We want our own standard-size digital servo for the hobby range. It's for people who build radio-controlled models and for schools that teach with small robots. A contract factory will make it, about 200,000 a year. It's a cheap product, so cost matters a lot, but it mustn't turn sloppy when a pushrod pulls sideways on the horn. Rods hook on 10 to 20 mm from the axis.

It has to drop into existing frames: a 41 x 20.5 mm cut-out, with a notch for the lead at the output end, and M3 screws on 48.5 x 10 mm (some frames use 48 x 10). The output axis sits 10 mm off the middle of the cut-out. Keep it within 30 mm below the mounting face, 46 mm tall overall including the output, and 45 g. It takes the usual horns: 25 teeth, 5.9 mm across, 4 mm standing clear of the case, with a 2.6 mm self-tapping screw. The lead ends in the usual three-way 2.54 mm plug, supply in the middle.

On 6 V it should give 6.8 kg cm for up to ten seconds at a time and hold a third of that steadily. Unloaded, it should turn 60 degrees in 0.13 s. It must also work on 4.8 V. Pulses of 900 to 2100 microseconds command 120 degrees. I'd like no more than half a degree of play at the horn. People will twist the horn too far by hand, and that mustn't wreck anything inside. Expect dust and splashes, not dunking. How you build it and who makes the bits is up to you.

The designer's answer:

**What the horn asks for**

6.8 kg cm is 0.67 N m, and 60 degrees in 0.13 s is 460 degrees a second, or 77 rpm. The case must be about 20 mm wide, which leaves room for a 17 mm motor can. A cheap brushed, iron-cored motor of 17 x 17 mm gives 18,500 rpm and 5.8 mN m at stall on 6 V, drawing 2.2 A. A brushless motor would run longer, but needs a dearer drive.

With four spur stages at about 65% efficiency, the torque needs a ratio of at least 0.67 / (0.0058 x 0.65) = 178. The speed allows at most 18,500 / 77 = 240. I take 221. Stall torque is then 0.0058 x 221 x 0.65 = 0.83 N m, and I work out the loads at that figure. A rod 10 mm out pulls with 83 N.

**Four stages folded onto three gear axes**

Three stages would need about 6:1 each. A last stage with a 10-tooth pinion of module 0.6 would then have a 60-tooth wheel 36 mm across, nearly twice the case's width. Four stages fit: 9:46, 9:36, 9:36 and 10:27.

Laid out in one line, their centre distances add up to 8.25 + 9 + 9 + 11.1 = 37.35 mm before any wheel's radius, which overruns a 40 mm case. So the train folds back. The first and third gears share a 2 mm pin at x = -1.1 mm. The second runs on a 1.5 mm pin above the motor, and the output stands at x = 10.

The second gear is a hat over a tower that holds its pin, because the motor's pinion occupies the space below. The third gear's wheel passes 0.3 mm above the output wheel.

**Teeth that grow toward the output**

The last mesh carries 0.83 / 0.0081 = 102 N. On 4.8 mm of face at module 0.6, with a form factor of about 0.45, that is 102 / (4.8 x 0.6 x 0.45) = 79 MPa at the root. This is about 0.7 of the strength of damp glass-filled nylon, before the notch at the root is counted. The same sum gives 92 MPa in the second gear's pinion and 64 MPa in the first gear's, which is close to the strength of acetal. Metal gears would have more margin, but cost too much here. The notch and fatigue must still be worked out, and wider faces or stronger materials found if the teeth fall short.

The slower three gears are PA6-GF30. The first turns at 3,620 rpm and is acetal, which slides better. The motor pinion is brass, turned and hobbed, because it is pressed on a knurled 1.5 mm shaft and has only 0.35 mm of wall under its teeth. The last three stages use 25 degree flanks for thicker roots.

The pins are hardened needle rollers held at both ends. I estimate 530 MPa in the middle one at stall, which hardened bearing steel carries.

**A sideways pull on the output**

Two 6 x 10 x 2.5 mm ball bearings stand 9.7 mm apart between centres. The lower one sits inside the output wheel on a fixed post, so it takes no extra height. With the rod level with the spline's end, 7.15 mm above the middle of the upper bearing, that bearing sees 83 x 16.85 / 9.7 = 144 N, plus 25 N from the gear mesh. The lower sees 88 N from the mesh and 61 N from the rod. A bearing of this size carries roughly 200 N at rest; the chosen supplier must confirm it.

Plain bushes would be cheaper. At the same width the upper one would see 169 / (6 x 2.5) = 11 MPa, and its wear would open the last mesh.

Each outer ring is pressed in by 0.02 mm, and each inner ring slides on with 0.01 mm of play. No press force passes through the balls.

**Knowing the angle and stopping in time**

A 5 kilohm potentiometer under the output reads the output shaft itself, so gear play lies inside the control loop. A magnet and sensor chip would not wear, but cost more. The potentiometer turns 220 degrees. A lug on the output wheel meets ribs in the top cover at 95 degrees each way, which is 35 past the commanded travel and 15 short of the potentiometer's ends.

**A case in three mouldings**

The middle case has a 1.2 mm deck. Gears go in from above, motor and potentiometer from below, and a cover closes each end. All three are injection moulded in PA6-GF30, which pays at this volume. The shapes draw along the output axis, with half a degree of draft on the walls.

The middle case carries both lower pin seats and the lower bearing's post. The top cover carries their upper partners and fits the middle case's lip with 0.01 mm of play, because that fit sets the gear centres. Four 2 x 30 mm screws clamp the stack and reach 4.6 mm into the top cover.

The mounting ears are 2.2 mm thick with 4.4 mm holes, which suit M3 screws on either pattern. Their slots are 2.8 mm wide, so an M3 screw cannot slide out.

**Keeping splashes out**

The seams are plain laps with a 0.7 mm lip. A 6 x 1 mm O-ring seals the shaft. Between a 7.7 mm gland and a 5.96 mm shaft its cord is squeezed by 1 - 0.87 = 13%. A 0.1 mm steel shim keeps it off the open bearing. Two 20 degree cones lead it over the spline during assembly. A rubber grommet, pinched in the lower seam, closes round the lead.

**Board, current and wires**

The board lies beside the motor, under the potentiometer. It carries the controller, a regulator and an H-bridge. A shunt lets the controller limit current.

Ten seconds at 0.67 N m takes 0.67 / 0.83 x 2.2 = 1.78 A. The winding is 6 / 2.2 = 2.7 ohms, so that is 8.6 W, or 86 J into a 15 g motor: about 13 K on average, and more in the winding. After that the current folds back to 0.7 A, which makes 1.3 W of heat and still gives 0.7 / 2.2 x 0.83 = 0.26 N m.

The current also falls when a hand forces the horn. To turn it against the stalled motor and the train's friction, a hand needs 0.0058 x 221 / 0.65 = 1.97 N m, and the last pinion's teeth reach their strength at about 0.83 / 0.7 = 1.2 N m. Even at the 1.78 A that drives 0.67 N m, the horn gives way only at 1.78 / 2.2 x 1.97 = 1.59 N m. So the controller drops to 1.0 A at once when the horn is pushed away from its command, and after 50 ms when it stands short of it. The horn then gives way at 1.0 / 2.2 x 1.97 = 0.90 N m, which spares the teeth only if the notch takes less than a quarter of their strength. A load of 0.67 N m stays up, because friction helps to hold it. But at 1.0 A the motor raises only 1.0 / 2.2 x 0.83 = 0.38 N m. To start under more, a new command brings back full current for 50 ms, only from a standstill and at most twice a second. Until the current folds back, a horn that still stands short gets the same pulse every half second, so it returns under load after a hand lets go.

Two wires run to the motor and three to the potentiometer. The latter have a spare loop, so the board can lie beside the case for soldering.

**Putting it together**

1. Press both pins into the deck.
2. Screw in the potentiometer, then glue in the motor with its pinion on.
3. Drop in the first and second gears, the output gear with its lower bearing, then the third gear.
4. Grease the train and lower the top cover, with O-ring, shim and upper bearing already in it.
5. Turn the case over, thread the grommet on the lead, solder the wires, and seat board and grommet.
6. Fit the bottom cover and the four screws, then teach centre, travel and current limit through the lead.

For service, the same four screws open both covers.

**Check against the brief**

The play waits for the buyer's answer, so the model that follows doesn't yet have the closer gears, bores and pin seats.

- Cut-out: met. The body is 40 x 20 mm at its widest, in 41 x 20.5. The grommet stands 1 mm out at the lead's notch.
- Screw patterns and output position: met. The holes at 48.5 x 10 mm let an M3 screw shift 0.7 mm, and 48 x 10 needs 0.25. The axis is 10 mm off the middle.
- Depth below the mounting face: met, 26.3 mm of 30. Overall height: met, 41.5 mm of 46.
- Mass: met, about 40 g of 45.
- Horn, horn screw and plug: met. A 2.1 mm pilot takes the 2.6 mm screw, and the plug has three ways at 2.54 mm, supply in the middle. The 25-tooth, 5.9 mm spline stands 4.0 mm clear, with its teeth at full height for about 2.4 mm between the two cones.
- 6.8 kg cm for ten seconds: the motor and train give 0.83 N m at stall. At a standstill 1.0 A then holds up to 0.90 N m by calculation, with friction's help. This hold, starting under load, tooth life and winding temperature are to be tested. Above 0.38 N m, slow moves may go in steps half a second apart. Stronger last gears must allow more current, or the buyer be asked whether steps will do.
- A third held steadily: 0.26 N m against 0.22 by calculation. Whether the case sheds 1.3 W is to be tested.
- Sideways pull on the horn: to be tested. The upper bearing sees 169 N at stall, and 183 N when a rod 10 mm out forces the horn at 0.90 N m, against roughly 200. Within 50 ms of full current, 1.97 N m would put 401 N on it, so a stronger bearing must be found.
- Speed: to be tested. The motor's free speed gives 0.12 s at 6 V and 0.15 s at 4.8 V, but friction may slow it by only 8% before 0.13 s is exceeded. If it does, the ratio must come down toward 178.
- Working on 4.8 V: to be tested, board included. Stall torque falls to 0.8 x 0.83 = 0.66 N m.
- 120 degrees from the stated pulses: to be tested, as the controller's firmware is still to be written.
- Play of half a degree: missed. The teeth alone give 0.48 degrees. With the running play of bores and bearings I estimate 1.1. Closer bores would bind at moulding tolerances. Will the buyer accept 1.1 degrees, or pay for machined gears with closer teeth and bores, and for pin seats placed more closely to match? Whether these reach half a degree with the bearings' play left in, and keep within 45 g if the gears are metal, must be worked out first.
- Twisting too far: not yet met. The stops act before the potentiometer's ends. At 1.0 A the horn gives way at 0.90 N m by calculation, against about 1.2 for the last pinion's teeth without their notch. The test must show that the train's friction is no higher than reckoned and that the controller senses a forced horn in time. The firmware for this is still to be written, and the servo can't be released without it. A twist that passes 1.2 N m within any 50 ms of full current, or a hard blow on the horn, can still strip nylon teeth. This stays open: it needs stronger gears or a slipping clutch, not in the model yet. What the stops bear must be worked out too.
- Dust and splashes: to be tested. The O-ring's squeeze has little reserve, so its tolerances must be added up first, and I claim no sealing grade.
- Cost: not costed, which must be done before release. The gear bores and pin seats need ground core pins and cavities corrected from samples. A few servos in each lot may still mesh tightly, so each gets a final speed and current test.

design.py (build123d, millimetres) builds the pieces and their assembly, and ends with product, the parts list, where each made piece names the folder of its shop programs. Its other words: bodies: what moves as one, the first standing still; joins: how the copies of a body hold; joints: a tree, each at 0 in the pose drawn; stops: copies that meet at the end of a range; couples: gears, screws, belts and cables; cables: drawn only; order: each copy with the way it comes from, and how far; show: about six seconds of the product at work; yearly: how many are made in a year; spec: the ratings, loads, sizes and flows of such a product; drives: what moves each axis; tools: tool points with their payload; tolerances: datums, sizes and fits that matter, by piece. Part 1 of 2:

FILE: design.py
"""Standard digital hobby servo: 40 x 20 x 37.5, plastic gears, two ball bearings, 6.8 kg cm at 6 V.

Every piece is drawn with z along the output axis. Heights count from the case's bottom face, x runs
along the case toward the output, and the assembly lays the servo on its wide side.
"""
import math
from collections import namedtuple

from build123d import *


# Case
LENGTH, WIDTH, HEIGHT = 40, 20, 37.5
CORNER_R = 1.2
DRAFT = 0.5
SLOPE = math.tan(math.radians(DRAFT))
WALL, FLOOR, GEAR_WALL = 1.0, 1.0, 1.35  # the wall is thicker round the gears, to carry a stiff lip
LEAD_IN, FINE_LEAD_IN, EDGE_BREAK, INSIDE_R = 0.3, 0.2, 0.1, 0.4
LOW_SEAM, HIGH_SEAM, REVEAL = 6.5, 26, 0.1
LAP, LAP_PLAY = 0.7, 0.05  # a lip inside each seam aligns the mouldings and sheds splashes, with no gasket
SKIRT = (WALL - LAP_PLAY) / 2
LOW_JOINT, HIGH_JOINT = LOW_SEAM + LAP, HIGH_SEAM + LAP
BEVEL_W, BEVEL_H, BEVEL_BLENDS = 1.7, 2.7, (0.4, 1.0)  # blended into the bottom face and into the walls
GATE_X, DIMPLE_D, DIMPLE_DEPTH, PIP_D = -1.5, 2.2, 0.3, 1.0
SHOULDER, ROOF = 34.1, 35.8
LEFT_RAMP, RIGHT_RAMP = (-15.7, -13.7), (18.4, 16.9)  # x at the shoulder, x at the roof
EDGE_R, RAMP_BLEND = 0.3, 1.5
CROWN_D, CROWN_CHAMFER, SPINE_W, SPINE_TOP, SPINE_DRAFT = 14, 0.5, 5.5, 36.6, 15
DECK_LOW, DECK = 19.7, 20.9

# Fits, on the diameter; they are moulded to size on ground core pins, which are corrected from samples
PRESS, PIN_PRESS, SLIDE, PILOT_PLAY = 0.02, 0.015, 0.01, 0.02

# Ears, for a 41 x 20.5 cut-out and the standard servo's four-screw pattern
EAR_Z, EAR_T, EAR_SPAN, EAR_W, EAR_R = 26.5, 2.2, 53.6, 17, 1.2
MOUNT_PITCH, MOUNT_D, MOUNT_SLOT, MOUNT_SLOT_R = (48.5, 10), 4.4, 2.8, 0.4
EAR_PAD_SPAN, EAR_PAD_H = 43.8, 0.2  # a low step under the root of each ear
GUSSET_T, GUSSET_H, GUSSET_L = 1.0, 3, 6

# Case screws, thread-forming 2 x 30
SCREW_PITCH, HEAD_D, HEAD_H, NOTCH_R = (35.4, 15.2), 3.2, 1.3, 1.9
SCREW_D, SCREW_L, SCREW_LEAD = 2, 30, 0.6
HEAD_R, RECESS_SPAN, RECESS_W, RECESS_FLOOR = 0.5, 2.0, 0.5, 0.2
CLEAR_D, PILOT_D, TIP_ROOM, POST_R = 2.2, 1.65, 0.6, 2.05
CORNERS = [(i * SCREW_PITCH[0] / 2, j * SCREW_PITCH[1] / 2) for j in (-1, 1) for i in (-1, 1)]
POST_WAIST = (LOW_JOINT + HIGH_JOINT) / 2

# Gear train: involutes, coarser and stouter toward the output; the cavities are corrected from roll-tested samples
Teeth = namedtuple("Teeth", "count module pressure_angle shift addendum dedendum backlash")
ROOT_CLEARANCE = 0.25  # in modules, like shift, addendum and dedendum
FLANK_ARCS = ((0, 0.04, 0.12), (0.12, 0.26, 0.45), (0.45, 0.7, 1))  # three arcs follow each involute, through these shares of its height


def stage(pinion, wheel, module, pressure_angle, shift, backlash, stub=0.9, wheel_addendum=1):
    """The pinion is shifted out and the wheel in by the same amount; a stub pinion keeps its tip lands; the backlash comes off the wheel."""
    return (Teeth(pinion, module, pressure_angle, shift, stub, wheel_addendum + ROOT_CLEARANCE, 0),
            Teeth(wheel, module, pressure_angle, -shift, wheel_addendum, stub + ROOT_CLEARANCE, backlash))


MOTOR_PINION, FIRST_WHEEL = stage(9, 46, 0.3, 20, 0.4, 0.06, stub=1)
FIRST_PINION, SECOND_WHEEL = stage(9, 36, 0.4, 25, 0.45, 0.05, wheel_addendum=1.1)  # longer tips keep the overlap as both gears lean on their pins
SECOND_PINION, THIRD_WHEEL = stage(9, 36, 0.4, 25, 0.3, 0.04)
THIRD_PINION, OUTPUT_WHEEL = stage(10, 27, 0.6, 25, 0.25, 0.045)


def centres(pinion, wheel):
    return pinion.module * (pinion.count + wheel.count) / 2


def tip_radius(teeth):
    return teeth.module * (teeth.count / 2 + teeth.addendum + teeth.shift)


OUTPUT_X = 10
MIDDLE_X = OUTPUT_X - centres(THIRD_PINION, OUTPUT_WHEEL)
TOWER_X = MIDDLE_X - centres(SECOND_PINION, THIRD_WHEEL)
MOTOR_X = MIDDLE_X - centres(MOTOR_PINION, FIRST_WHEEL)

# Levels of the gears, from and to; the output wheel runs on below its pinion, which buttresses its teeth
FIRST_WHEEL_Z, SECOND_WHEEL_Z = (21.4, 22.3), (22.8, 24.1)
OUTPUT_WHEEL_Z, THIRD_WHEEL_Z = (23.4, 29.2), (29.5, 32.7)
FIRST_TOP, SECOND_TOP, GEAR_GAP, WHEEL_ROOM = 24.4, 32.9, 0.3, 0.25
END_FLOAT, STACK_FLOAT = 0.2, 0.3  # of a single gear, and of the first and third gears, which stand on each other
PINION_Z, PINION_L, PINION_BORE, PINION_CHAMFER = 20.6, 2.5, 1.5, 0.25
HAT_D, HAT_BORE, HAT_WEB, HUB_D = 9, 6.8, 1.15, 3.4
DISH_D, DISH_DEPTH = (4.6, 10.6), 1.2
TOWER_D, TOWER_STEP, TOWER_TOP, POCKET_TOP = 6.2, 24.8, 27.6, 23.4
DECK_RIB_T, DECK_RIB_H = 0.9, 1.9

# Each compound gear has three gates in a ring, away from its thrust faces; the pips clear the deck, or are sunk under the gear's face
GEAR_GATES, GEAR_GATE_D, GATE_SEAT_D = 3, 0.6, 1.6
FIRST_GATE_R, SECOND_GATE_R, THIRD_GATE_R = 3.2, 4.7, 2.9

# Gear pins: needle rollers, pressed into the deck and a slide fit in the top cover
MIDDLE_PIN, SHORT_PIN, PIN_TOP, PIN_CHAMFER = (2, 16), (1.5, 10), 35.4, 0.15
BORE_PLAY, BORE_BAND = 0.04, 0.032  # the gears' greased running fit, and how far their moulded bores may be off each way
FIRST_BORE, SECOND_BORE, THIRD_BORE = MIDDLE_PIN[0] + BORE_PLAY, SHORT_PIN[0] + BORE_PLAY, MIDDLE_PIN[0] + BORE_PLAY
SEAT_ZONES = (0.095, 0.11)  # position tolerances of the middle and the short pin in the deck
MIDDLE_BOSS_D = 4.4
# x, diameter, mouth, floor; the middle pin passes right through the deck and stands on the wall of the motor's cradle
DECK_SEATS = [(x, d - PIN_PRESS, mouth, PIN_TOP - length) for x, (d, length), mouth in ((MIDDLE_X, MIDDLE_PIN, FIRST_WHEEL_Z[0]), (TOWER_X, SHORT_PIN, TOWER_TOP))]
COVER_SEATS = [(x, d + SLIDE / 2, mouth, PIN_TOP + END_FLOAT) for x, (d, _), mouth in ((MIDDLE_X, MIDDLE_PIN, THIRD_WHEEL_Z[1] + STACK_FLOAT), (TOWER_X, SHORT_PIN, SECOND_TOP + END_FLOAT))]

# Bearings MR106 in plain seats between shoulders; each outer ring is pressed in beforehand, and each inner ring slides on
BEARING_BORE, BEARING_D, BEARING_W, INNER_RING_D, OUTER_RING_BORE, RING_GAP = 6, 10, 2.5, 7, 8.9, 0.06
SEAT_D, JOURNAL_D = BEARING_D - PRESS, BEARING_BORE - SLIDE
LOWER_BEARING_Z, UPPER_BEARING_Z = OUTPUT_WHEEL_Z[0], 33.1
BEARING_SHOULDER_D, BEARING_HOUSING_D, RELIEF_D, RING_RELIEF, OUTPUT_WEB = 6.8, 12.4, 9, 0.3, 1.8
POST_TOP = LOWER_BEARING_Z + BEARING_W + LEAD_IN

# Shaft seal: O-ring 6 x 1 on the plain shaft under the spline, unstretched and squeezed 13%; a shim 6 x 8 x 0.1 keeps it off the bearing
CORD, GLAND_D, GLAND_H, SHAFT_HOLE_D = 1, 7.7, 1.3, 6.2
SHIM_BORE, SHIM_D, SHIM_T, SHIM_PLAY = 6.05, 8, 0.1, 0.3
SHIM_Z = UPPER_BEARING_Z + BEARING_W
GLAND_Z = SHIM_Z + SHIM_T
SEAL_LAND_D = 5.93  # the plain shaft at its upper end
SEAL_LEAD_ANGLE, SEAL_LEAD_R = 20, 1  # ISO 3601-2 lead-ins with rounded edges, at the spline's tip and where its grooves run out

# Output: the standard 25T servo spline, with a pilot for a 2.6 horn screw
SPLINE_TEETH, SPLINE_D, SPLINE_ROOT_D, SPLINE_Z = 25, 5.9, 5.3, (37.1, 41.5)
SPLINE_LANDS, SPLINE_END_D = (0.2, 0.16), 5.2  # tip and root lands, as shares of the pitch; the small end of both lead-ins
HORN_PILOT_D, HORN_PILOT_DEPTH = 2.1, 7
TRAVEL, STOP_ANGLE = 120, 95  # commanded by 900 to 2100 us; each stop lies 35 past that, and 15 short of the potentiometer's end
LUG_W, LUG_R, LUG_H, STOP_T, STOP_R = 2.5, 7.1, 2.5, 2.5, 5.2

# Motor
MOTOR_D, MOTOR_L, MOTOR_FACE, MOTOR_SHAFT_D = 17, 17, 19.4, 1.5
MOTOR_BOSS_D, MOTOR_BOSS_H, MOTOR_TAIL_D, MOTOR_TAIL_H = 4.2, 1, 5, 1.2
KNURL_RIDGES, KNURL_D, KNURL_GROOVE = 12, 1.56, (0.09, 0.36)  # depth and width: the grooves take all the brass that the narrow ridges displace
MOTOR_TAG_Y, MOTOR_TAG, MOTOR_HOLE_Y, MOTOR_HOLE_D = 5.5, (0.4, 1.5, 1.2), 5, 1.6
MOTOR_EDGE_R, MOTOR_PLAY, SHAFT_PLAY, MOTOR_SEAT_D, PEG_L = 0.5, 0.1, 0.04, 6.4, 1
CRADLE_WALL, CRADLE_REACH, CRADLE_RIB_T = 0.9, 5, 0.8
CRADLE_R = (MOTOR_D + MOTOR_PLAY) / 2 + (DECK_LOW - LOW_JOINT) * SLOPE

# Potentiometer
POT_D, POT_H, POT_BUSH_D, POT_BUSH_H = 13, 4.5, 5, 2.3
POT_SHAFT_D, POT_FLAT, POT_FLAT_Z, POT_SHAFT_END = 3, 0.75, 27, 32  # the flat lies POT_FLAT off the axis
POT_TAB, POT_TAG_X, POT_TAG_PITCH, POT_TAG = (1.5, 0.9, 2.5), 3.5, 2.5, (0.4, 1.2, 1.2)
POT_PLAY, POT_RING_WALL, POT_RING_H, POT_SHAFT_HOLE_D = 0.1, 1.0, 3, 3.3
SOCKET_RIBS, SOCKET_RIB_W = (120, 180, 240), 0.4  # a finger's push sets the shaft between them and the flat
POT_CLAMP = 0.15  # the screw's boss is short by so much, so that the head bears on the body
POT_SCREW_R, POT_SCREW_ANGLE, POT_SCREW_L, POT_WASHER_D, POT_WASHER_T = 8.7, 148, 4, 6, 0.4
POT_BACK = DECK_LOW - POT_H
POT_SCREW_AT = (OUTPUT_X + POT_SCREW_R * math.cos(math.radians(POT_SCREW_ANGLE)), POT_SCREW_R * math.sin(math.radians(POT_SCREW_ANGLE)))

# Board, its bridge side toward the bottom cover; its wire holes are given in the case's x and y
BOARD_X, BOARD_W, BOARD_T, BOARD_Z, BOARD_NOTCH_R, BOARD_PLAY = (0.5, 18.7), 17.4, 1.0, 10.1, 2.3, 0.2
LEDGE_X, LEDGE_Y, LEDGE_T, FINGER_WEB = (2.5, 13.5), 7.8, 1.1, (0.7, 0.5)
WIRE_HOLE_D = 0.8
LEAD_HOLES = [(13.6, y) for y in (-2.2, 0, 2.2)]
MOTOR_HOLES = [(1.9, y) for y in (-MOTOR_TAG_Y, MOTOR_TAG_Y)]
POT_HOLES = [(17.2, y) for y in (-POT_TAG_PITCH, 0, POT_TAG_PITCH)]

# Lead, grommet and plug
LEAD_D, MOTOR_WIRE_D, POT_WIRE_D = 1.2, 1.0, 0.8
LOOP_X, LOOP_R = 7.1, 2.6  # the spare length of the potentiometer's wires
NECK, FLANGE, BOOT_END, GROMMET_R = (5.6, 3), (7.2, 4.4), (6.6, 3.8), 0.5
FLANGE_T, BOOT_L, PINCH = 1.0, 1.0, 0.4  # the window squeezes the neck's wall 18%, on to the lead
PLUG, PLUG_PITCH, PLUG_AT = (14, 7.9, 2.6), 2.54, (8, 44.5)  # three-way servo plug, J type
PLUG_KEY, PLUG_SOCKET, PLUG_WINDOW = (7, 0.8, 0.7), (1, 6), (2, 1.4, 0.5)


def level(z, down=False):
    """The sketch plane at height z; down turns it over, for features that taper downward."""
    return Plane((0, 0, z), x_dir=(1, 0, 0), z_dir=(0, 0, -1 if down else 1))


def section_size(z, inset=0.0):
    """Length and width of the case at height z, which is widest at the lower seam."""
    inset += abs(z - LOW_SEAM) * SLOPE
    return LENGTH - 2 * inset, WIDTH - 2 * inset


def outline(z, inset=0.0, down=False):
    with BuildSketch(level(z, down)) as sketch:
        RectangleRounded(*section_size(z, inset), CORNER_R - min(inset, SKIRT))
    return sketch.sketch


def rim(z, inset):
    """All that lies outside the outline so far in."""
    with BuildSketch(level(z)) as sketch:
        Rectangle(LENGTH + 2, WIDTH + 2)
        RectangleRounded(*section_size(z, inset), CORNER_R - inset, mode=Mode.SUBTRACT)
    return sketch.sketch


def corner_blocks(radius):
    """Four blocks that run from the screws out past the corners, rounded about the screws."""
    with BuildSketch() as sketch:
        with GridLocations(SCREW_PITCH[0] + 4 * radius, SCREW_PITCH[1] + 4 * radius, 2, 2):
            RectangleRounded(6 * radius, 6 * radius, radius)
    return sketch.sketch


def room(z, wall=WALL, down=False):
    """The inside of the walls at height z, hollowed out for the output wheel, less the four screw posts."""
    with BuildSketch(level(z, down)) as sketch:
        Rectangle(*section_size(z, wall))
        with Locations((OUTPUT_X, 0)):
            Circle(tip_radius(OUTPUT_WHEEL) + WHEEL_ROOM)
        add(corner_blocks(POST_R), mode=Mode.SUBTRACT)
        offset(amount=-INSIDE_R)
        offset(amount=INSIDE_R)
    return sketch.sketch


def turn(profile, x=0.0, y=0.0, mode=Mode.ADD):
    """Revolves a profile of (diameter, z) about the upright through x, y; it is closed along the axis."""
    with BuildSketch(Plane((x, y, 0), x_dir=(1, 0, 0), z_dir=(0, -1, 0))) as sketch:
        with BuildLine():
            ends = [(0, z) for d, z in (profile[-1], profile[0]) if d]
            Polyline(*[(d / 2, z) for d, z in profile], *ends, close=True)
        make_face()
    revolve(sketch.sketch, Axis((x, y, 0), (0, 0, 1)), mode=mode)


def boss(d, root, end):
    """Profile of a drafted boss that is d across at its end."""
    return [(d + 2 * SLOPE * abs(end - root), root), (d, end)]


def seat(d, mouth, floor, lead_in=LEAD_IN):
    """Profile of a parallel seat with a chamfered mouth."""
    return [(d + 2 * lead_in, mouth), (d, mouth + math.copysign(lead_in, floor - mouth)), (d, floor)]


def cored(d, mouth, floor, lead_in=LEAD_IN):
    """Profile of a drafted hole with a chamfered mouth, d across at its floor."""
    return seat(d + 2 * SLOPE * abs(mouth - floor), mouth, floor, lead_in)[:2] + [(d, floor)]


def pin_seats(seats, lead_in):
    for x, d, mouth, floor in seats:
        turn(seat(d, mouth, floor, lead_in), x, mode=Mode.SUBTRACT)


def polar(r, angle):
    return r * math.cos(angle), r * math.sin(angle)


def gate_ring(radius):
    return [polar(radius, 2 * math.pi * k / GEAR_GATES) for k in range(GEAR_GATES)]


def toothed(teeth, z):
    """Involute teeth with round roots, one tooth on +x."""
    count, module, pressure_angle, shift, addendum, dedendum, backlash = teeth
    alpha, pitch = math.radians(pressure_angle), 2 * math.pi / count
    base, tip = module * count / 2 * math.cos(alpha), tip_radius(teeth)
    root = tip - (addendum + dedendum) * module
    foot = root + ROOT_CLEARANCE * module
    start = max(base, foot)

    def half_tooth(r):
        roll = math.acos(min(base / r, 1))
        return (math.pi / 2 + 2 * shift * math.tan(alpha) - backlash / module) / count + math.tan(alpha) - alpha - math.tan(roll) + roll

    with BuildLine(mode=Mode.PRIVATE) as tooth:
        for side in (-1, 1):
            for shares in FLANK_ARCS:
                ThreePointArc(*[polar(r, side * half_tooth(r)) for r in (start + share * (tip - start) for share in shares)])
            if foot < base:
                Line(*[polar(r, side * half_tooth(r)) for r in (foot, base)])
        ThreePointArc(*[polar(tip, side * half_tooth(tip)) for side in (-1, 0, 1)])
        ThreePointArc(polar(foot, half_tooth(foot)), polar(root, pitch / 2), polar(foot, pitch - half_tooth(foot)))
    with BuildSketch(level(z)) as sketch:
        make_face([edge.rotate(Axis.Z, k * 360 / count) for k in range(count) for edge in tooth.edges()])
    return sketch.sketch


def break_teeth(tip, z, way, size):
    """Chamfers the tooth ends at height z, which look along way, so that they slide into mesh."""
    with BuildSketch(Plane.XZ) as sketch:
        with BuildLine():
            Polyline((tip - 2 * size, z + way * size), (tip + size, z + way * size), (tip + size, z - 2 * way * size), close=True)
        make_face()
    revolve(sketch.sketch, Axis.Z, mode=Mode.SUBTRACT)


def cable_notch():
    """The window for the grommet's neck, half in each of the two mouldings at the lower seam."""
    with BuildSketch(Plane.YZ.offset(LENGTH / 2 - 2 * WALL)) as sketch:
        with Locations((0, LOW_SEAM)):
            RectangleRounded(*NECK, GROMMET_R)
    return sketch.sketch


def bottom_room():
    with BuildPart() as part:
        bevel = math.atan2(BEVEL_W, BEVEL_H)
        knee = BEVEL_H + WALL * math.tan(bevel / 2)
        length, width = section_size(knee, WALL)
        narrower = 2 * (knee - FLOOR) * math.tan(bevel)
        with BuildSketch(level(FLOOR)):
            Rectangle(length - narrower, width - narrower)
        with BuildSketch(level(knee)):
            Rectangle(length, width)
        with BuildSketch(level(LOW_JOINT)):
            Rectangle(*section_size(LOW_SEAM, WALL))
        loft(ruled=True)
        # the walls round the head notches, and the screw posts on them
        extrude(corner_blocks(NOTCH_R + WALL), amount=HEAD_H + WALL, mode=Mode.SUBTRACT)
        extrude(corner_blocks(POST_R + LOW_JOINT * SLOPE), amount=LOW_JOINT, taper=DRAFT, mode=Mode.SUBTRACT)
    return part.part


def board_fingers():
    """Four fingers, webbed to the walls, shut the board in under the ledges of the middle case."""
    with BuildPart() as part:
        finger_w = WIDTH / 2 - WALL - LAP_PLAY - LEDGE_Y
        with BuildSketch(level(FLOOR)):
            with Locations(*[(x, side * (LEDGE_Y + finger_w / 2)) for x in LEDGE_X for side in (-1, 1)]):
                Rectangle(LEDGE_T, finger_w)
        extrude(amount=BOARD_Z - FLOOR, taper=DRAFT)
        with BuildSketch(level(BEVEL_H)):
            with Locations(*[(x, side * (WIDTH / 2 - WALL)) for x in LEDGE_X for side in (-1, 1)]):
                Rectangle(*FINGER_WEB)
        extrude(amount=LOW_JOINT - BEVEL_H, taper=DRAFT)
        # their feet end inside the bevelled wall
        loft([outline(0, BEVEL_W + SKIRT), outline(BEVEL_H, SKIRT), outline(HIGH_SEAM, SKIRT)], ruled=True, mode=Mode.INTERSECT)
    return part.part


def make_bottom_cover():
    with BuildPart() as part:
        loft([outline(0, BEVEL_W), outline(BEVEL_H), outline(LOW_SEAM)], ruled=True)
        for z, radius in zip((0, BEVEL_H), BEVEL_BLENDS):
            fillet(part.edges().filter_by_position(Axis.Z, z - EDGE_BREAK, z + EDGE_BREAK), radius)
        extrude(outline(LOW_SEAM, SKIRT + LAP_PLAY), amount=LAP)
        chamfer(part.faces().sort_by(Axis.Z)[-1].edges(), FINE_LEAD_IN)
        add(bottom_room(), mode=Mode.SUBTRACT)
        add(board_fingers())
        extrude(corner_blocks(NOTCH_R), amount=HEAD_H, mode=Mode.SUBTRACT)
        for x, y in CORNERS:
            turn([(CLEAR_D, HEAD_H), boss(CLEAR_D, LOW_JOINT, HEAD_H)[0]], x, y, Mode.SUBTRACT)
        extrude(cable_notch(), amount=3 * WALL, mode=Mode.SUBTRACT)
        # the gate's pip lies in a dimple
        turn([(DIMPLE_D + 2 * FLOOR, FLOOR), (DIMPLE_D, FLOOR + DIMPLE_DEPTH)], GATE_X)  # a pad keeps the floor even
        turn([(DIMPLE_D, 0), (DIMPLE_D - 2 * DIMPLE_DEPTH, DIMPLE_DEPTH)], GATE_X, mode=Mode.SUBTRACT)
        turn([(PIP_D, 0), (PIP_D, DIMPLE_DEPTH)], GATE_X)
    return part.part


def motor_chamber():
    """Closed toward the board by a curved cradle; three ribs centre the can in it."""
    length, width = section_size(LOW_JOINT, WALL)
    with BuildSketch(level(LOW_JOINT)) as sketch:
        with Locations((-length / 2, 0)):
            Rectangle(length / 2 + MOTOR_X + CRADLE_REACH, width, align=(Align.MIN, Align.CENTER))
        with Locations((MOTOR_X, 0)):
            Circle(CRADLE_R)
        add(corner_blocks(POST_R), mode=Mode.SUBTRACT)
        offset(amount=-INSIDE_R)
        offset(amount=INSIDE_R)
        with Locations((MOTOR_X, 0)), PolarLocations(CRADLE_R, 3, 90, 270):
            Rectangle(2 * WALL, CRADLE_RIB_T, align=(Align.MIN, Align.CENTER), mode=Mode.SUBTRACT)
    return sketch.sketch


def board_chamber():
    length, width = section_size(LOW_JOINT, WALL)
    with BuildSketch(level(LOW_JOINT)) as sketch:
        with Locations((length / 2, 0)):
            Rectangle(length / 2 - MOTOR_X - CRADLE_REACH - CRADLE_WALL, width, align=(Align.MAX, Align.CENTER))
        with Locations((MOTOR_X, 0)):
            Circle(CRADLE_R + CRADLE_WALL, mode=Mode.SUBTRACT)
        add(corner_blocks(POST_R), mode=Mode.SUBTRACT)
        offset(amount=-INSIDE_R)
        offset(amount=INSIDE_R)
    return sketch.sketch


def pinion_pocket():
    """Profile of the hole that pilots the motor's boss and runs on, round the pinion, into the tower."""
    pilot_d, pilot_top = MOTOR_BOSS_D + PILOT_PLAY, MOTOR_FACE + MOTOR_BOSS_H + EDGE_BREAK
    return [*seat(pilot_d, MOTOR_FACE, pilot_top), (pilot_d - 2 * SLOPE * (POCKET_TOP - pilot_top), POCKET_TOP)]


def make_middle_case():
    with BuildPart() as part:
        extrude(outline(LOW_SEAM + REVEAL), amount=HIGH_JOINT - LOW_SEAM - REVEAL, taper=DRAFT)
        extrude(outline(LOW_SEAM, SKIRT), amount=LAP, mode=Mode.SUBTRACT)
        extrude(rim(HIGH_SEAM, SKIRT + LAP_PLAY), amount=LAP, mode=Mode.SUBTRACT)
        chamfer(part.faces().sort_by(Axis.Z)[-1].outer_wire().edges(), FINE_LEAD_IN)
        # the chambers under and over the deck, and all that stands in them
        for chamber in (motor_chamber(), board_chamber()):
            extrude(chamber, amount=DECK_LOW - LOW_JOINT, taper=DRAFT, mode=Mode.SUBTRACT)
        extrude(room(HIGH_JOINT, GEAR_WALL, down=True), amount=HIGH_JOINT - DECK, taper=DRAFT, mode=Mode.SUBTRACT)
        # on the deck: the tower over the pinion, cut back for the first gear to drop past it
        turn([(TOWER_D, DECK), (TOWER_D, TOWER_STEP), *boss(HUB_D, TOWER_STEP, TOWER_TOP)], TOWER_X)
        passage = 2 * (tip_radius(FIRST_WHEEL) + END_FLOAT)
        turn([(passage, DECK), boss(passage, TOWER_TOP, DECK)[0]], MIDDLE_X, mode=Mode.SUBTRACT)
        turn([(MIDDLE_BOSS_D, DECK), (MIDDLE_BOSS_D, FIRST_WHEEL_Z[0])], MIDDLE_X)
        # the ribbed post for the lower bearing
        with BuildSketch(level(DECK)):
            with Locations((OUTPUT_X, 0)):
                Rectangle(DECK_RIB_T, WIDTH - 2 * WALL)
                Rectangle(LENGTH / 2 - WALL - OUTPUT_X, DECK_RIB_T, align=(Align.MIN, Align.CENTER))
        extrude(amount=DECK_RIB_H, taper=DRAFT)
        turn([*boss(BEARING_SHOULDER_D, DECK, LOWER_BEARING_Z), (JOURNAL_D, LOWER_BEARING_Z), (JOURNAL_D, POST_TOP - LEAD_IN), (JOURNAL_D - 2 * LEAD_IN, POST_TOP)], OUTPUT_X)
        # under the deck: the motor's seat, with a pad and a peg at its face holes
        turn(boss(MOTOR_SEAT_D, DECK_LOW, MOTOR_FACE), MOTOR_X)
        turn(boss(MIDDLE_BOSS_D, DECK_LOW, MOTOR_FACE), MIDDLE_X)
        peg_d, peg_end = MOTOR_HOLE_D - MOTOR_PLAY, MOTOR_FACE - PEG_L
        turn([*boss(HUB_D, DECK_LOW, MOTOR_FACE), (peg_d, MOTOR_FACE), (peg_d, peg_end + LEAD_IN), (peg_d - 2 * LEAD_IN, peg_end)], MOTOR_X, MOTOR_HOLE_Y)
        turn(boss(HUB_D, DECK_LOW, MOTOR_FACE), MOTOR_X, -MOTOR_HOLE_Y)
        turn(pinion_pocket(), MOTOR_X, mode=Mode.SUBTRACT)
        # the potentiometer's pocket, notched for its tab, and the boss for its screw
        ring_end = DECK_LOW - POT_RING_H
        turn(boss(POT_D + POT_PLAY + 2 * POT_RING_WALL, DECK_LOW, ring_end), OUTPUT_X)
        turn(cored(POT_D + POT_PLAY, ring_end, DECK_LOW), OUTPUT_X, mode=Mode.SUBTRACT)
        turn(boss(2 * SCREW_D, DECK_LOW, POT_BACK + POT_CLAMP), *POT_SCREW_AT)
        with BuildSketch(level(ring_end)):
            with Locations((OUTPUT_X, -POT_D / 2)):
                Rectangle(POT_TAB[0] + 2 * POT_PLAY, 3 * POT_RING_WALL)
        extrude(amount=POT_RING_H, taper=DRAFT, mode=Mode.SUBTRACT)
        turn(cored(PILOT_D, POT_BACK + POT_CLAMP, POT_BACK + POT_SCREW_L + TIP_ROOM, FINE_LEAD_IN), *POT_SCREW_AT, Mode.SUBTRACT)
        bush_top = DECK_LOW + POT_BUSH_H + FINE_LEAD_IN
        turn([*seat(POT_BUSH_D + PILOT_PLAY, DECK_LOW, bush_top), *cored(POT_SHAFT_HOLE_D, bush_top, POST_TOP)], OUTPUT_X, mode=Mode.SUBTRACT)
        # ledges for the board
        with BuildSketch(level(DECK_LOW, down=True)):
            ledge_w = WIDTH / 2 - SKIRT - LEDGE_Y
            with Locations(*[(x, side * (LEDGE_Y + ledge_w / 2)) for x in LEDGE_X for side in (-1, 1)]):
                Rectangle(LEDGE_T, ledge_w)
        extrude(amount=DECK_LOW - BOARD_Z - BOARD_T - BOARD_PLAY, taper=DRAFT)
        # pin seats, screw ways and the lead's notch
        pin_seats(DECK_SEATS, EDGE_BREAK)
        for x, y in CORNERS:
            turn([*cored(CLEAR_D, LOW_JOINT, POST_WAIST, FINE_LEAD_IN), boss(CLEAR_D, HIGH_JOINT, POST_WAIST)[0]], x, y, Mode.SUBTRACT)
        extrude(cable_notch(), amount=3 * WALL, mode=Mode.SUBTRACT)
    return part.part


def roof_profile(inset=0.0):
    """The top cover seen from the side: shoulders, ramps and roof."""
    with BuildSketch(Plane.XZ) as sketch:
        with BuildLine():
            Polyline((-LENGTH, 0), (-LENGTH, SHOULDER), *zip(LEFT_RAMP, (SHOULDER, ROOF)), *zip(RIGHT_RAMP[::-1], (ROOF, SHOULDER)), (LENGTH, SHOULDER), (LENGTH, 0), close=True)
        make_face()
        if inset:
            offset(amount=-inset, kind=Kind.INTERSECTION)
        else:
            fillet(sketch.vertices().sort_by_distance((RIGHT_RAMP[0], SHOULDER, 0))[0], RAMP_BLEND)
    return sketch.sketch


def top_room():
    with BuildPart() as part:
        extrude(room(HIGH_JOINT), amount=ROOF - HIGH_JOINT, taper=DRAFT)
        extrude(roof_profile(WALL), amount=WIDTH, both=True, mode=Mode.INTERSECT)
        turn(boss(BEARING_HOUSING_D, ROOF, UPPER_BEARING_Z), OUTPUT_X, mode=Mode.SUBTRACT)
        for (x, _, mouth, _), d in zip(COVER_SEATS, (MIDDLE_BOSS_D, HUB_D)):
            turn(boss(d, ROOF, mouth), x, mode=Mode.SUBTRACT)
        # two ribs stop the output's lug at the ends of its travel
        with BuildSketch(level(ROOF, down=True)):
            for side in (-1, 1):
                with Locations(Pos(OUTPUT_X, 0) * Rot(0, 0, side * STOP_ANGLE) * Pos(STOP_R, side * (LUG_W + STOP_T) / 2)):
                    Rectangle(WIDTH / 2, STOP_T, align=(Align.MIN, Align.CENTER))
        extrude(amount=ROOF - OUTPUT_WHEEL_Z[1] - GEAR_GAP, taper=DRAFT, mode=Mode.SUBTRACT)
    return part.part


def make_top_cover():
    with BuildPart() as part:
        extrude(outline(HIGH_SEAM + REVEAL), amount=HEIGHT - HIGH_SEAM, taper=DRAFT)
        extrude(roof_profile(), amount=WIDTH, both=True, mode=Mode.INTERSECT)
        roof_edges = part.edges().filter_by_position(Axis.Z, SHOULDER - EDGE_R, HEIGHT)
        fillet([e for e in roof_edges if abs(e.center().Y) > WALL or abs(e.center().X) > LENGTH / 2 - WALL], EDGE_R)
        # crown over the upper bearing and spine over the pin seats
        turn([*boss(CROWN_D, ROOF, HEIGHT - CROWN_CHAMFER), (CROWN_D - 2 * CROWN_CHAMFER, HEIGHT)], OUTPUT_X)
        with BuildSketch(level(ROOF)):
            SlotCenterPoint(((TOWER_X + OUTPUT_X) / 2, 0), (TOWER_X, 0), SPINE_W)
        extrude(amount=SPINE_TOP - ROOF, taper=SPINE_DRAFT)
        # ears, each with two holes slotted to the tip, a step under its root and a gusset
        with BuildSketch(level(EAR_Z)) as ears:
            RectangleRounded(EAR_SPAN, EAR_W, EAR_R)
            with GridLocations(*MOUNT_PITCH, 2, 2):
                Circle(MOUNT_D / 2, mode=Mode.SUBTRACT)
            with GridLocations(EAR_SPAN, MOUNT_PITCH[1], 2, 2):
                Rectangle(EAR_SPAN - MOUNT_PITCH[0], MOUNT_SLOT, mode=Mode.SUBTRACT)
            fillet([v for v in ears.vertices() if abs(v.X) > EAR_SPAN / 2 - EDGE_BREAK and abs(v.Y) < EAR_W / 2 - EAR_R - EDGE_BREAK], MOUNT_SLOT_R)
        extrude(amount=EAR_T)
        with BuildSketch(level(EAR_Z)):
            Rectangle(EAR_PAD_SPAN, EAR_W)
        extrude(amount=-EAR_PAD_H)
        ear_top, root_x = EAR_Z + EAR_T, LENGTH / 2 - SKIRT
        with BuildSketch(Plane.XZ):
            with BuildLine():
                Polyline((-root_x - GUSSET_L, ear_top), (root_x + GUSSET_L, ear_top), (root_x, ear_top + GUSSET_H), (-root_x, ear_top + GUSSET_H), close=True)
            make_face()
        extrude(amount=GUSSET_T / 2, both=True)
        # inside: the skirt is a slide fit on the lip, for it sets the gear centres
        extrude(outline(HIGH_SEAM, SKIRT + LAP_PLAY - SLIDE / 2), amount=LAP, mode=Mode.SUBTRACT)
        add(top_room(), mode=Mode.SUBTRACT)
        # the bearing's seat, then the shim's recess, which leads into the O-ring's gland
        recess_d, recess_top, gland_top = SHIM_D + SHIM_PLAY, GLAND_Z + SHIM_T / 2, GLAND_Z + GLAND_H
        turn([*seat(SEAT_D, UPPER_BEARING_Z, SHIM_Z), (recess_d, SHIM_Z), (recess_d, recess_top), (GLAND_D, recess_top + LEAD_IN), (GLAND_D, gland_top),
              (SHAFT_HOLE_D, gland_top), (SHAFT_HOLE_D, HEIGHT)], OUTPUT_X, mode=Mode.SUBTRACT)
        pin_seats(COVER_SEATS, FINE_LEAD_IN)
        for x, y in CORNERS:
            turn(cored(PILOT_D, HIGH_JOINT, HEAD_H + SCREW_L + TIP_ROOM), x, y, Mode.SUBTRACT)
    return part.part


def gear_bore(d, low, high):
    turn([*seat(d, low, high - EDGE_BREAK, FINE_LEAD_IN), (d + 2 * EDGE_BREAK, high)], mode=Mode.SUBTRACT)


def make_pinion():
    with BuildPart() as part:
        extrude(toothed(MOTOR_PINION, 0), amount=PINION_L)
        break_teeth(tip_radius(MOTOR_PINION), PINION_L, 1, PINION_CHAMFER)
        turn([(PINION_BORE, 0), (PINION_BORE, PINION_L)], mode=Mode.SUBTRACT)
    return part.part


def make_first_gear():
    with BuildPart() as part:
        low, high = FIRST_WHEEL_Z
        extrude(toothed(FIRST_WHEEL, low), amount=high - low)
        extrude(toothed(FIRST_PINION, high), amount=FIRST_TOP - high)
        break_teeth(tip_radius(FIRST_PINION), FIRST_TOP, 1, FINE_LEAD_IN)
        gear_bore(FIRST_BORE, low, FIRST_TOP)
    return part.part


def make_second_gear():
    with BuildPart() as part:
        (low, high), crown, top = SECOND_WHEEL_Z, OUTPUT_WHEEL_Z[1], SECOND_TOP
        extrude(toothed(SECOND_WHEEL, low), amount=high - low)
        turn(boss(HAT_D, high, crown))
        extrude(toothed(SECOND_PINION, crown), amount=top - crown)
        break_teeth(tip_radius(SECOND_PINION), top, 1, FINE_LEAD_IN)
        # the hat's hollow covers the tower, and the hub inside it stands on the tower's top
        turn(cored(HAT_BORE, low, crown - HAT_WEB), mode=Mode.SUBTRACT)
        turn(boss(HUB_D, crown - HAT_WEB, TOWER_TOP))
        gear_bore(SECOND_BORE, TOWER_TOP, top)
        # the gates' pips lie in dimples under the brim
        for x, y in gate_ring(SECOND_GATE_R):
            turn([(GATE_SEAT_D, low), (GATE_SEAT_D - DIMPLE_DEPTH, low + DIMPLE_DEPTH)], x, y, Mode.SUBTRACT)
            turn([(GEAR_GATE_D, low), (GEAR_GATE_D, low + DIMPLE_DEPTH)], x, y)
    return part.part


def make_third_gear():
    with BuildPart() as part:
        low, high = THIRD_WHEEL_Z
        extrude(toothed(THIRD_PINION, FIRST_TOP), amount=low - FIRST_TOP)
        break_teeth(tip_radius(THIRD_PINION), FIRST_TOP, -1, LEAD_IN)
        extrude(toothed(THIRD_WHEEL, low), amount=high - low)
        turn(cored(DISH_D[1], high, high - DISH_DEPTH), mode=Mode.SUBTRACT)
        turn(boss(DISH_D[0], high - DISH_DEPTH, high))
        gear_bore(THIRD_BORE, FIRST_TOP, high)
        # the gates' pips stand on sunk pads in the dish
        pad_top = high - DIMPLE_DEPTH
        for x, y in gate_ring(THIRD_GATE_R):
            turn([*boss(GATE_SEAT_D, high - DISH_DEPTH, pad_top), (GEAR_GATE_D, pad_top), (GEAR_GATE_D, high)], x, y)
    return part.part


def flatted(z, d=POT_SHAFT_D, flat=POT_FLAT, ribs=()):
    """The section of the potentiometer's shaft end or of its socket, less the ribs at the given angles."""
    with BuildSketch(level(z)) as sketch:
        Circle(d / 2)
        with Locations((flat, 0)):
            Rectangle(d, d, align=(Align.MIN, Align.CENTER), mode=Mode.SUBTRACT)
        for angle in ribs:
            with PolarLocations(POT_SHAFT_D / 2 - PRESS, 1, angle):
                Rectangle(WALL, SOCKET_RIB_W, align=(Align.MIN, Align.CENTER), mode=Mode.SUBTRACT)
    return sketch.sketch


def seal_lead(d):
    """Length of a lead-in that takes the O-ring up to the diameter d."""
    return (d - SPLINE_END_D) / 2 / math.tan(math.radians(SEAL_LEAD_ANGLE))


def output_shaft():
    """The upper bearing's shoulder and journal, the seal's land, and the cone on which the spline's grooves run out."""
    with BuildPart() as part:
        shoulder, land_top = UPPER_BEARING_Z - END_FLOAT, SPLINE_Z[0]
        turn([*boss(BEARING_SHOULDER_D, OUTPUT_WHEEL_Z[1], shoulder), (JOURNAL_D, shoulder), (JOURNAL_D, SHIM_Z),
              (SEAL_LAND_D, land_top), (SPLINE_END_D, land_top + seal_lead(SEAL_LAND_D))])
        fillet(part.edges().filter_by(GeomType.CIRCLE).sort_by(Axis.Z)[-2], SEAL_LEAD_R)
    return part.part


def make_output_gear():
    with BuildPart() as part:
        (low, high), (spline_low, top) = OUTPUT_WHEEL_Z, SPLINE_Z
        step = 2 * math.pi / SPLINE_TEETH
        with BuildSketch(level(spline_low)):
            tip, root = SPLINE_LANDS
            corners = ((SPLINE_D, -tip / 2), (SPLINE_D, tip / 2), (SPLINE_ROOT_D, (1 - root) / 2), (SPLINE_ROOT_D, (1 + root) / 2))
            Polygon(*[polar(d / 2, (k + share) * step) for k in range(SPLINE_TEETH) for d, share in corners], align=None)
        extrude(amount=top - spline_low, taper=DRAFT)
        # the O-ring rides up a cone on to the teeth
        turn([(JOURNAL_D, spline_low), (JOURNAL_D, top - seal_lead(JOURNAL_D)), (SPLINE_END_D, top)], mode=Mode.INTERSECT)
        cone = part.faces().filter_by(GeomType.CONE)[0]
        fillet(cone.edges().group_by(Axis.Z)[0], SEAL_LEAD_R)
        extrude(toothed(OUTPUT_WHEEL, low), amount=high - low)
        add(output_shaft())
        with BuildSketch(level(high)):
            Rectangle(LUG_R, LUG_W, align=(Align.MIN, Align.CENTER))
        extrude(amount=LUG_H, taper=DRAFT)
        # from below: the lower bearing's seat, a relief over its inner ring, and the socket, whose ribs press the potentiometer's flat home
        web = high - OUTPUT_WEB
        turn([*seat(SEAT_D, low, low + BEARING_W), (RELIEF_D, low + BEARING_W), (RELIEF_D, web)], mode=Mode.SUBTRACT)
        extrude(flatted(web, POT_SHAFT_D + POT_PLAY, ribs=SOCKET_RIBS), amount=POT_SHAFT_END + LEAD_IN - web, mode=Mode.SUBTRACT)
        extrude(flatted(web, POT_SHAFT_D + 2 * LEAD_IN, POT_FLAT + LEAD_IN), amount=3 * LEAD_IN, taper=30, mode=Mode.SUBTRACT)
        turn(cored(HORN_PILOT_D, top, top - HORN_PILOT_DEPTH), mode=Mode.SUBTRACT)
    return part.part


def make_grommet():
    """Along x from the outside of the end wall; its neck is drawn free, and the seam pinches it."""
    with BuildPart() as part:
        with BuildSketch(Plane.YZ.offset(-WALL - LAP_PLAY)):
            RectangleRounded(*FLANGE, GROMMET_R)
        extrude(amount=-FLANGE_T)
        with BuildSketch(Plane.YZ):
            RectangleRounded(NECK[0] + PINCH, NECK[1] + PINCH, GROMMET_R + PINCH / 2)
        extrude(amount=-WALL - LAP_PLAY)
        with BuildSketch(Plane.YZ):
            RectangleRounded(*FLANGE, GROMMET_R)
        with BuildSketch(Plane.YZ.offset(BOOT_L)):
            RectangleRounded(*BOOT_END, GROMMET_R)
        loft()
        extrude(lead_way(), amount=BOOT_L + WALL + FLANGE_T, both=True, mode=Mode.SUBTRACT)
    return part.part


def lead_way():
    with BuildSketch(Plane.YZ) as sketch:
        SlotOverall(3 * LEAD_D, LEAD_D)
    return sketch.sketch


def board_outline():
    with BuildSketch() as sketch:
        with Locations((BOARD_X[0], 0)):
            Rectangle(BOARD_X[1] - BOARD_X[0], BOARD_W, align=(Align.MIN, Align.CENTER))
        add(corner_blocks(BOARD_NOTCH_R), mode=Mode.SUBTRACT)
    return sketch.sketch


def make_control_board():
    """The bare board; it is fitted face down, so its y is the case's -y."""
    with BuildPart() as part:
        extrude(board_outline(), amount=BOARD_T)
        with Locations(*[(x, -y, BOARD_T) for x, y in LEAD_HOLES + MOTOR_HOLES + POT_HOLES]):
            Hole(WIRE_HOLE_D / 2)
    return part.part


def make_motor():
    """Its front face lies on z = 0."""
    with BuildPart() as part:
        turn([(MOTOR_TAIL_D, -MOTOR_L - MOTOR_TAIL_H), (MOTOR_TAIL_D, -MOTOR_L), (MOTOR_D, -MOTOR_L), (MOTOR_D, 0), (MOTOR_BOSS_D, 0), (MOTOR_BOSS_D, MOTOR_BOSS_H)])
        rims = part.edges().filter_by(GeomType.CIRCLE)
        fillet([*rims.sort_by(SortBy.RADIUS)[-2:], rims.sort_by(Axis.Z)[0]], MOTOR_EDGE_R)
        with Locations((0, MOTOR_TAG_Y, -MOTOR_L), (0, -MOTOR_TAG_Y, -MOTOR_L)):
            Box(*MOTOR_TAG, align=(Align.CENTER, Align.CENTER, Align.MAX))
        for side in (-1, 1):
            turn([(MOTOR_HOLE_D, -2 * PEG_L), (MOTOR_HOLE_D, 0)], 0, side * MOTOR_HOLE_Y, Mode.SUBTRACT)
        turn([(MOTOR_SHAFT_D + SHAFT_PLAY, -MOTOR_L - MOTOR_TAIL_H), (MOTOR_SHAFT_D + SHAFT_PLAY, MOTOR_BOSS_H)], mode=Mode.SUBTRACT)
    return part.part


def make_motor_shaft():
    with BuildPart() as part:
        start, end = PINION_Z - MOTOR_FACE, PINION_Z + PINION_L - MOTOR_FACE
        depth, width = KNURL_GROOVE
        turn([(MOTOR_SHAFT_D, -MOTOR_L - MOTOR_TAIL_H + LEAD_IN), (MOTOR_SHAFT_D, start), (KNURL_D, start), (KNURL_D, end - LEAD_IN), (MOTOR_SHAFT_D - LEAD_IN, end)])
        with BuildSketch(level(start)):
            with PolarLocations(KNURL_D / 2, KNURL_RIDGES):
                Polygon((-depth, 0), (0, -width / 2), (0, width / 2), align=None)
        extrude(amount=PINION_L, mode=Mode.SUBTRACT)
    return part.part


def make_potentiometer():
    """Its seating face lies on z = 0."""
    with BuildPart() as part:
        turn([(POT_D, -POT_H), (POT_D, -LEAD_IN), (POT_D - 2 * LEAD_IN, 0), (POT_BUSH_D, 0), (POT_BUSH_D, POT_BUSH_H)])
        with Locations((0, -POT_D / 2, -LEAD_IN)):
            Box(POT_TAB[0], 2 * POT_TAB[1], POT_TAB[2], align=(Align.CENTER, Align.CENTER, Align.MAX))
        with Locations(*[(POT_TAG_X, k * POT_TAG_PITCH, -POT_H) for k in (-1, 0, 1)]):
            Box(*POT_TAG, align=(Align.CENTER, Align.CENTER, Align.MAX))
        turn([(POT_SHAFT_D + SHAFT_PLAY, -POT_H / 2), (POT_SHAFT_D + SHAFT_PLAY, POT_BUSH_H)], mode=Mode.SUBTRACT)
    return part.part


def make_potentiometer_shaft():
    with BuildPart() as part:
        flat, end = POT_FLAT_Z - DECK_LOW, POT_SHAFT_END - DECK_LOW
        turn([(POT_SHAFT_D, -POT_H / 2), (POT_SHAFT_D, flat)])
        extrude(flatted(flat), amount=end - flat)
        chamfer(part.edges().group_by(Axis.Z)[-1], LEAD_IN)
    return part.part


def make_bearing_inner_ring():
    with BuildPart() as part:
        turn([(INNER_RING_D, 0), (INNER_RING_D, BEARING_W)])
        turn([(BEARING_BORE, 0), (BEARING_BORE, BEARING_W)], mode=Mode.SUBTRACT)
        chamfer(part.edges().filter_by(GeomType.CIRCLE).sort_by(SortBy.RADIUS)[:2], EDGE_BREAK)
    return part.part


def make_bearing_outer_ring():
    with BuildPart() as part:
        band = INNER_RING_D + RING_GAP  # the balls and their cage as one band
        turn([(BEARING_D, 0), (BEARING_D, BEARING_W)])
        chamfer(part.edges().filter_by(GeomType.CIRCLE), EDGE_BREAK)
        turn([(OUTER_RING_BORE, 0), (OUTER_RING_BORE, RING_RELIEF), (band, RING_RELIEF), (band, BEARING_W - RING_RELIEF),
              (OUTER_RING_BORE, BEARING_W - RING_RELIEF), (OUTER_RING_BORE, BEARING_W)], mode=Mode.SUBTRACT)
    return part.part


def make_pin(d, length):
    with BuildPart() as part:
        turn([(d, -length), (d, 0)])
        chamfer(part.edges().filter_by(GeomType.CIRCLE), PIN_CHAMFER)
    return part.part


def make_screw(length, washer_d=0):
    """Cross-recessed pan head on z = 0, shank toward -z."""
    with BuildPart() as part:
        turn([(HEAD_D, 0), (HEAD_D, HEAD_H)])
        fillet(part.edges().sort_by(Axis.Z)[-1], HEAD_R)
        if washer_d:
            turn([(washer_d, 0), (washer_d, POT_WASHER_T)])
        turn([(SCREW_D - SCREW_LEAD, -length), (SCREW_D, SCREW_LEAD - length), (SCREW_D, 0)])
        for plane in (Plane.XZ, Plane.YZ):
            with BuildSketch(plane):
                Polygon((-RECESS_SPAN / 2, HEAD_H), (-RECESS_W, RECESS_FLOOR), (RECESS_W, RECESS_FLOOR), (RECESS_SPAN / 2, HEAD_H), align=None)
            extrude(amount=RECESS_W / 2, both=True, mode=Mode.SUBTRACT)
        turn([(RECESS_W - EDGE_BREAK, RECESS_FLOOR), (RECESS_SPAN - 2 * RECESS_W, HEAD_H)], mode=Mode.SUBTRACT)
    return part.part


def make_shaft_o_ring():
    with BuildPart() as part:
        Torus(((JOURNAL_D + SEAL_LAND_D) / 2 + GLAND_D) / 4, CORD / 2)  # as the gland holds it, with its cord still round
    return part.part


def make_seal_shim():
    with BuildPart() as part:
        with BuildSketch():
            Circle(SHIM_D / 2)
            Circle(SHIM_BORE / 2, mode=Mode.SUBTRACT)
        extrude(amount=SHIM_T)
    return part.part

def make_plug():
    """Lying on z = 0, the wires entering at x = 0; a key along one edge stops it going in the wrong way round."""
    with BuildPart() as part:
        length, width, height = PLUG
        Box(length, width, height, align=(Align.MAX, Align.CENTER, Align.MIN))
        with Locations((-length, -width / 2, height)):
            Box(*PLUG_KEY, align=(Align.MIN, Align.MAX, Align.MAX))
        with BuildSketch(Plane.YZ.offset(-length)):
            with Locations(*[(k * PLUG_PITCH, height / 2) for k in (-1, 0, 1)]):
                Rectangle(PLUG_SOCKET[0], PLUG_SOCKET[0])
        extrude(amount=PLUG_SOCKET[1], mode=Mode.SUBTRACT)
        with BuildSketch(level(height)):
            with Locations(*[(-length / 2, k * PLUG_PITCH) for k in (-1, 0, 1)]):
                Rectangle(*PLUG_WINDOW[:2])
        extrude(amount=-PLUG_WINDOW[2], mode=Mode.SUBTRACT)
    return part.part


def meshed(angle, wheel, pinion, toward):
    """The angle of a pinion that lies in the direction toward from a wheel standing at angle."""
    return (toward + 180 + ((toward - angle) * wheel.count - 180) / pinion.count) % 360


# The output stands at mid travel (1500 us), its lug on +x
THIRD_ANGLE = meshed(0, OUTPUT_WHEEL, THIRD_PINION, 180)
SECOND_ANGLE = meshed(THIRD_ANGLE, THIRD_WHEEL, SECOND_PINION, 180)
FIRST_ANGLE = meshed(SECOND_ANGLE, SECOND_WHEEL, FIRST_PINION, 0)
MOTOR_ANGLE = meshed(FIRST_ANGLE, FIRST_WHEEL, MOTOR_PINION, 180)
RECESS_ANGLES = (20, 60, 35, 10)


def at(x=0.0, y=0.0, z=0.0, angle=0.0):
    """A place in the case, as the servo lies on its side."""
    return Pos(0, 0, WIDTH / 2) * Rot(-90, 0, 0) * Pos(x, y, z) * Rot(0, 0, angle)


def point(x, y, z):
    return [x, z, WIDTH / 2 - y]


def way(x, y, z):
    return [x, z, -y]


def wire(d, colour, *points):
    return {"d": d, "finish": f"{colour} plastic", "through": [["case", point(*p), way(*v)] for p, v in points]}


def lead_core(k, colour):
    """One core of the lead: from the board through the grommet, down to the floor, under the ear and round to the plug."""
    side, floor = (k - 1) * LEAD_D, WIDTH / 2 - LEAD_D / 2
    exit_x, bend = LENGTH / 2 + BOOT_L, 3.1 * LEAD_D
    run_x = exit_x + bend + LEAD_D + side
    return wire(LEAD_D, colour,
                ((*LEAD_HOLES[k], BOARD_Z), (0, 0, -1)),
                ((LENGTH / 2 - WALL - FLANGE_T, side, LOW_SEAM), (1, 0, 0)),
                ((exit_x, side, LOW_SEAM), (1, 0, 0)),
                ((exit_x + bend + k * LEAD_D / 3, side + 0.6 * bend, LOW_SEAM + 0.9 * bend), (0, 0.6, 0.9)),
                ((run_x, floor, 22), (0, 0, 1)),
                ((run_x, floor, 35), (0, 0, 1)),
                ((17, floor, PLUG_AT[1] + side), (-1, 0, 0)),
                ((PLUG_AT[0], (WIDTH - PLUG[2]) / 2, PLUG_AT[1] + (k - 1) * PLUG_PITCH), (-1, 0, 0)))


def motor_wire(hole):
    (x, y), z, bend = hole, MOTOR_FACE - MOTOR_L - 0.8, 3.5
    return wire(MOTOR_WIRE_D, "red", ((MOTOR_X + MOTOR_TAG[0] / 2, y, z), (1, 0, 0)), ((x - bend, y, z), (1, 0, 0)), ((x, y, z + bend), (0, 0, 1)), ((x, y, BOARD_Z), (0, 0, 1)))


def swerve(start, end):
    """The middle and the end of a level S-bend between two runs along x."""
    run, shift = end[0] - start[0], end[1] - start[1]
    slant, ahead = 2 * math.atan(shift / abs(run)), math.copysign(1, run)
    return ([(a + b) / 2 for a, b in zip(start, end)], (ahead * math.cos(slant), math.sin(slant), 0)), (end, (ahead, 0, 0))


def pot_wire(k, colour):
    """From its tag round a loop and back to the board, so that the board comes out of the case with its wires on."""
    (x, y), radius = POT_HOLES[k], LOOP_R + k * (POT_WIRE_D + 0.1)
    high, low = POT_BACK - POT_TAG[2] / 2, BOARD_Z + BOARD_T + LOOP_R
    tag, back = (OUTPUT_X + POT_TAG_X - POT_TAG[0] / 2, -y, high), (LOOP_X, radius, low)
    return wire(POT_WIRE_D, colour, (tag, (-1, 0, 0)), *swerve(tag, (LOOP_X, -radius, high)), ((LOOP_X - radius, 0, (high + low) / 2), (0, 1, -0.15)),
                (back, (1, 0, 0)), *swerve(back, (x - LOOP_R, y, low)), ((x, y, BOARD_Z + BOARD_T), (0, 0, -1)))


def hinge(name, x, z, **more):
    return {"name": name, "type": "hinge", "on": "case", "moves": name, "at": point(x, 0, z), "axis": way(0, 0, 1), **more}


def from_above(*copies, travel=20):
    return {"put": list(copies), "from": way(0, 0, 1), "travel": travel}


def from_below(*copies, travel=25):
    return {"put": list(copies), "from": way(0, 0, -1), "travel": travel}


def screw_thread(length):
    return [{"male": True, "d": SCREW_D, "pitch": -SCREW_LEAD, "from": [0, 0, 0], "to": [0, 0, -length]}]


def bore_limits(d, z):
    return {"features": [{"at": [0, 0, z], "d": d, "size": [-BORE_BAND, BORE_BAND]}]}


if __name__ == "__main__":
    inner_ring, outer_ring, case_screw = make_bearing_inner_ring(), make_bearing_outer_ring(), make_screw(SCREW_L)
    head_down = Rot(180, 0, 0)
    assembly = Compound(children=[
        at() * make_middle_case(),  # Middle case-1
        at() * make_top_cover(),  # Top cover-1
        at() * make_bottom_cover(),  # Bottom cover-1
        *[at(x, y, HEAD_H, angle) * head_down * case_screw for (x, y), angle in zip(CORNERS, RECESS_ANGLES)],  # Case screw
        at(MOTOR_X, 0, MOTOR_FACE) * make_motor(),  # Motor-1
        at(MOTOR_X, 0, MOTOR_FACE) * make_motor_shaft(),  # Motor shaft-1
        at(MOTOR_X, 0, PINION_Z, MOTOR_ANGLE) * make_pinion(),  # Pinion-1
        at(MIDDLE_X, 0, PIN_TOP) * make_pin(*MIDDLE_PIN),  # Middle pin-1
        at(TOWER_X, 0, PIN_TOP) * make_pin(*SHORT_PIN),  # Short pin-1
        at(MIDDLE_X, angle=FIRST_ANGLE) * make_first_gear(),  # First gear-1
        at(TOWER_X, angle=SECOND_ANGLE) * make_second_gear(),  # Second gear-1
        at(MIDDLE_X, angle=THIRD_ANGLE) * make_third_gear(),  # Third gear-1
        at(OUTPUT_X) * make_output_gear(),  # Output gear-1
        *[at(OUTPUT_X, 0, z) * inner_ring for z in (LOWER_BEARING_Z, UPPER_BEARING_Z)],  # Bearing inner ring
        *[at(OUTPUT_X, 0, z) * outer_ring for z in (LOWER_BEARING_Z, UPPER_BEARING_Z)],  # Bearing outer ring
        at(OUTPUT_X, 0, SHIM_Z) * make_seal_shim(),  # Seal shim-1
        at(OUTPUT_X, 0, GLAND_Z + GLAND_H / 2) * make_shaft_o_ring(),  # Shaft O-ring-1
        at(OUTPUT_X, 0, DECK_LOW) * make_potentiometer(),  # Potentiometer-1
        at(OUTPUT_X, 0, DECK_LOW) * make_potentiometer_shaft(),  # Potentiometer shaft-1
        at(*POT_SCREW_AT, POT_BACK) * head_down * make_screw(POT_SCREW_L, POT_WASHER_D),  # Potentiometer screw-1
        at(0, 0, BOARD_Z + BOARD_T) * head_down * make_control_board(),  # Control board-1
        at(LENGTH / 2, 0, LOW_SEAM) * make_grommet(),  # Grommet-1
        Pos(*PLUG_AT) * make_plug(),  # Plug-1
    ])

MOTOR = "brushed DC motor 17 x 17, iron core, 6 V, 18500 rpm, 5.8 mN m and 2.2 A at stall, knurled 1.5 shaft"
POT = "servo potentiometer 13 mm, 5k linear, 220 deg, 3 mm D shaft"
BEARING = "ball bearing MR106, 6 x 10 x 2.5, open"
CASE_BLACK = "#2c2e30 plastic"

product = {
    "name": "Standard digital hobby servo, 6.8 kg cm",
    "yearly": 200000,
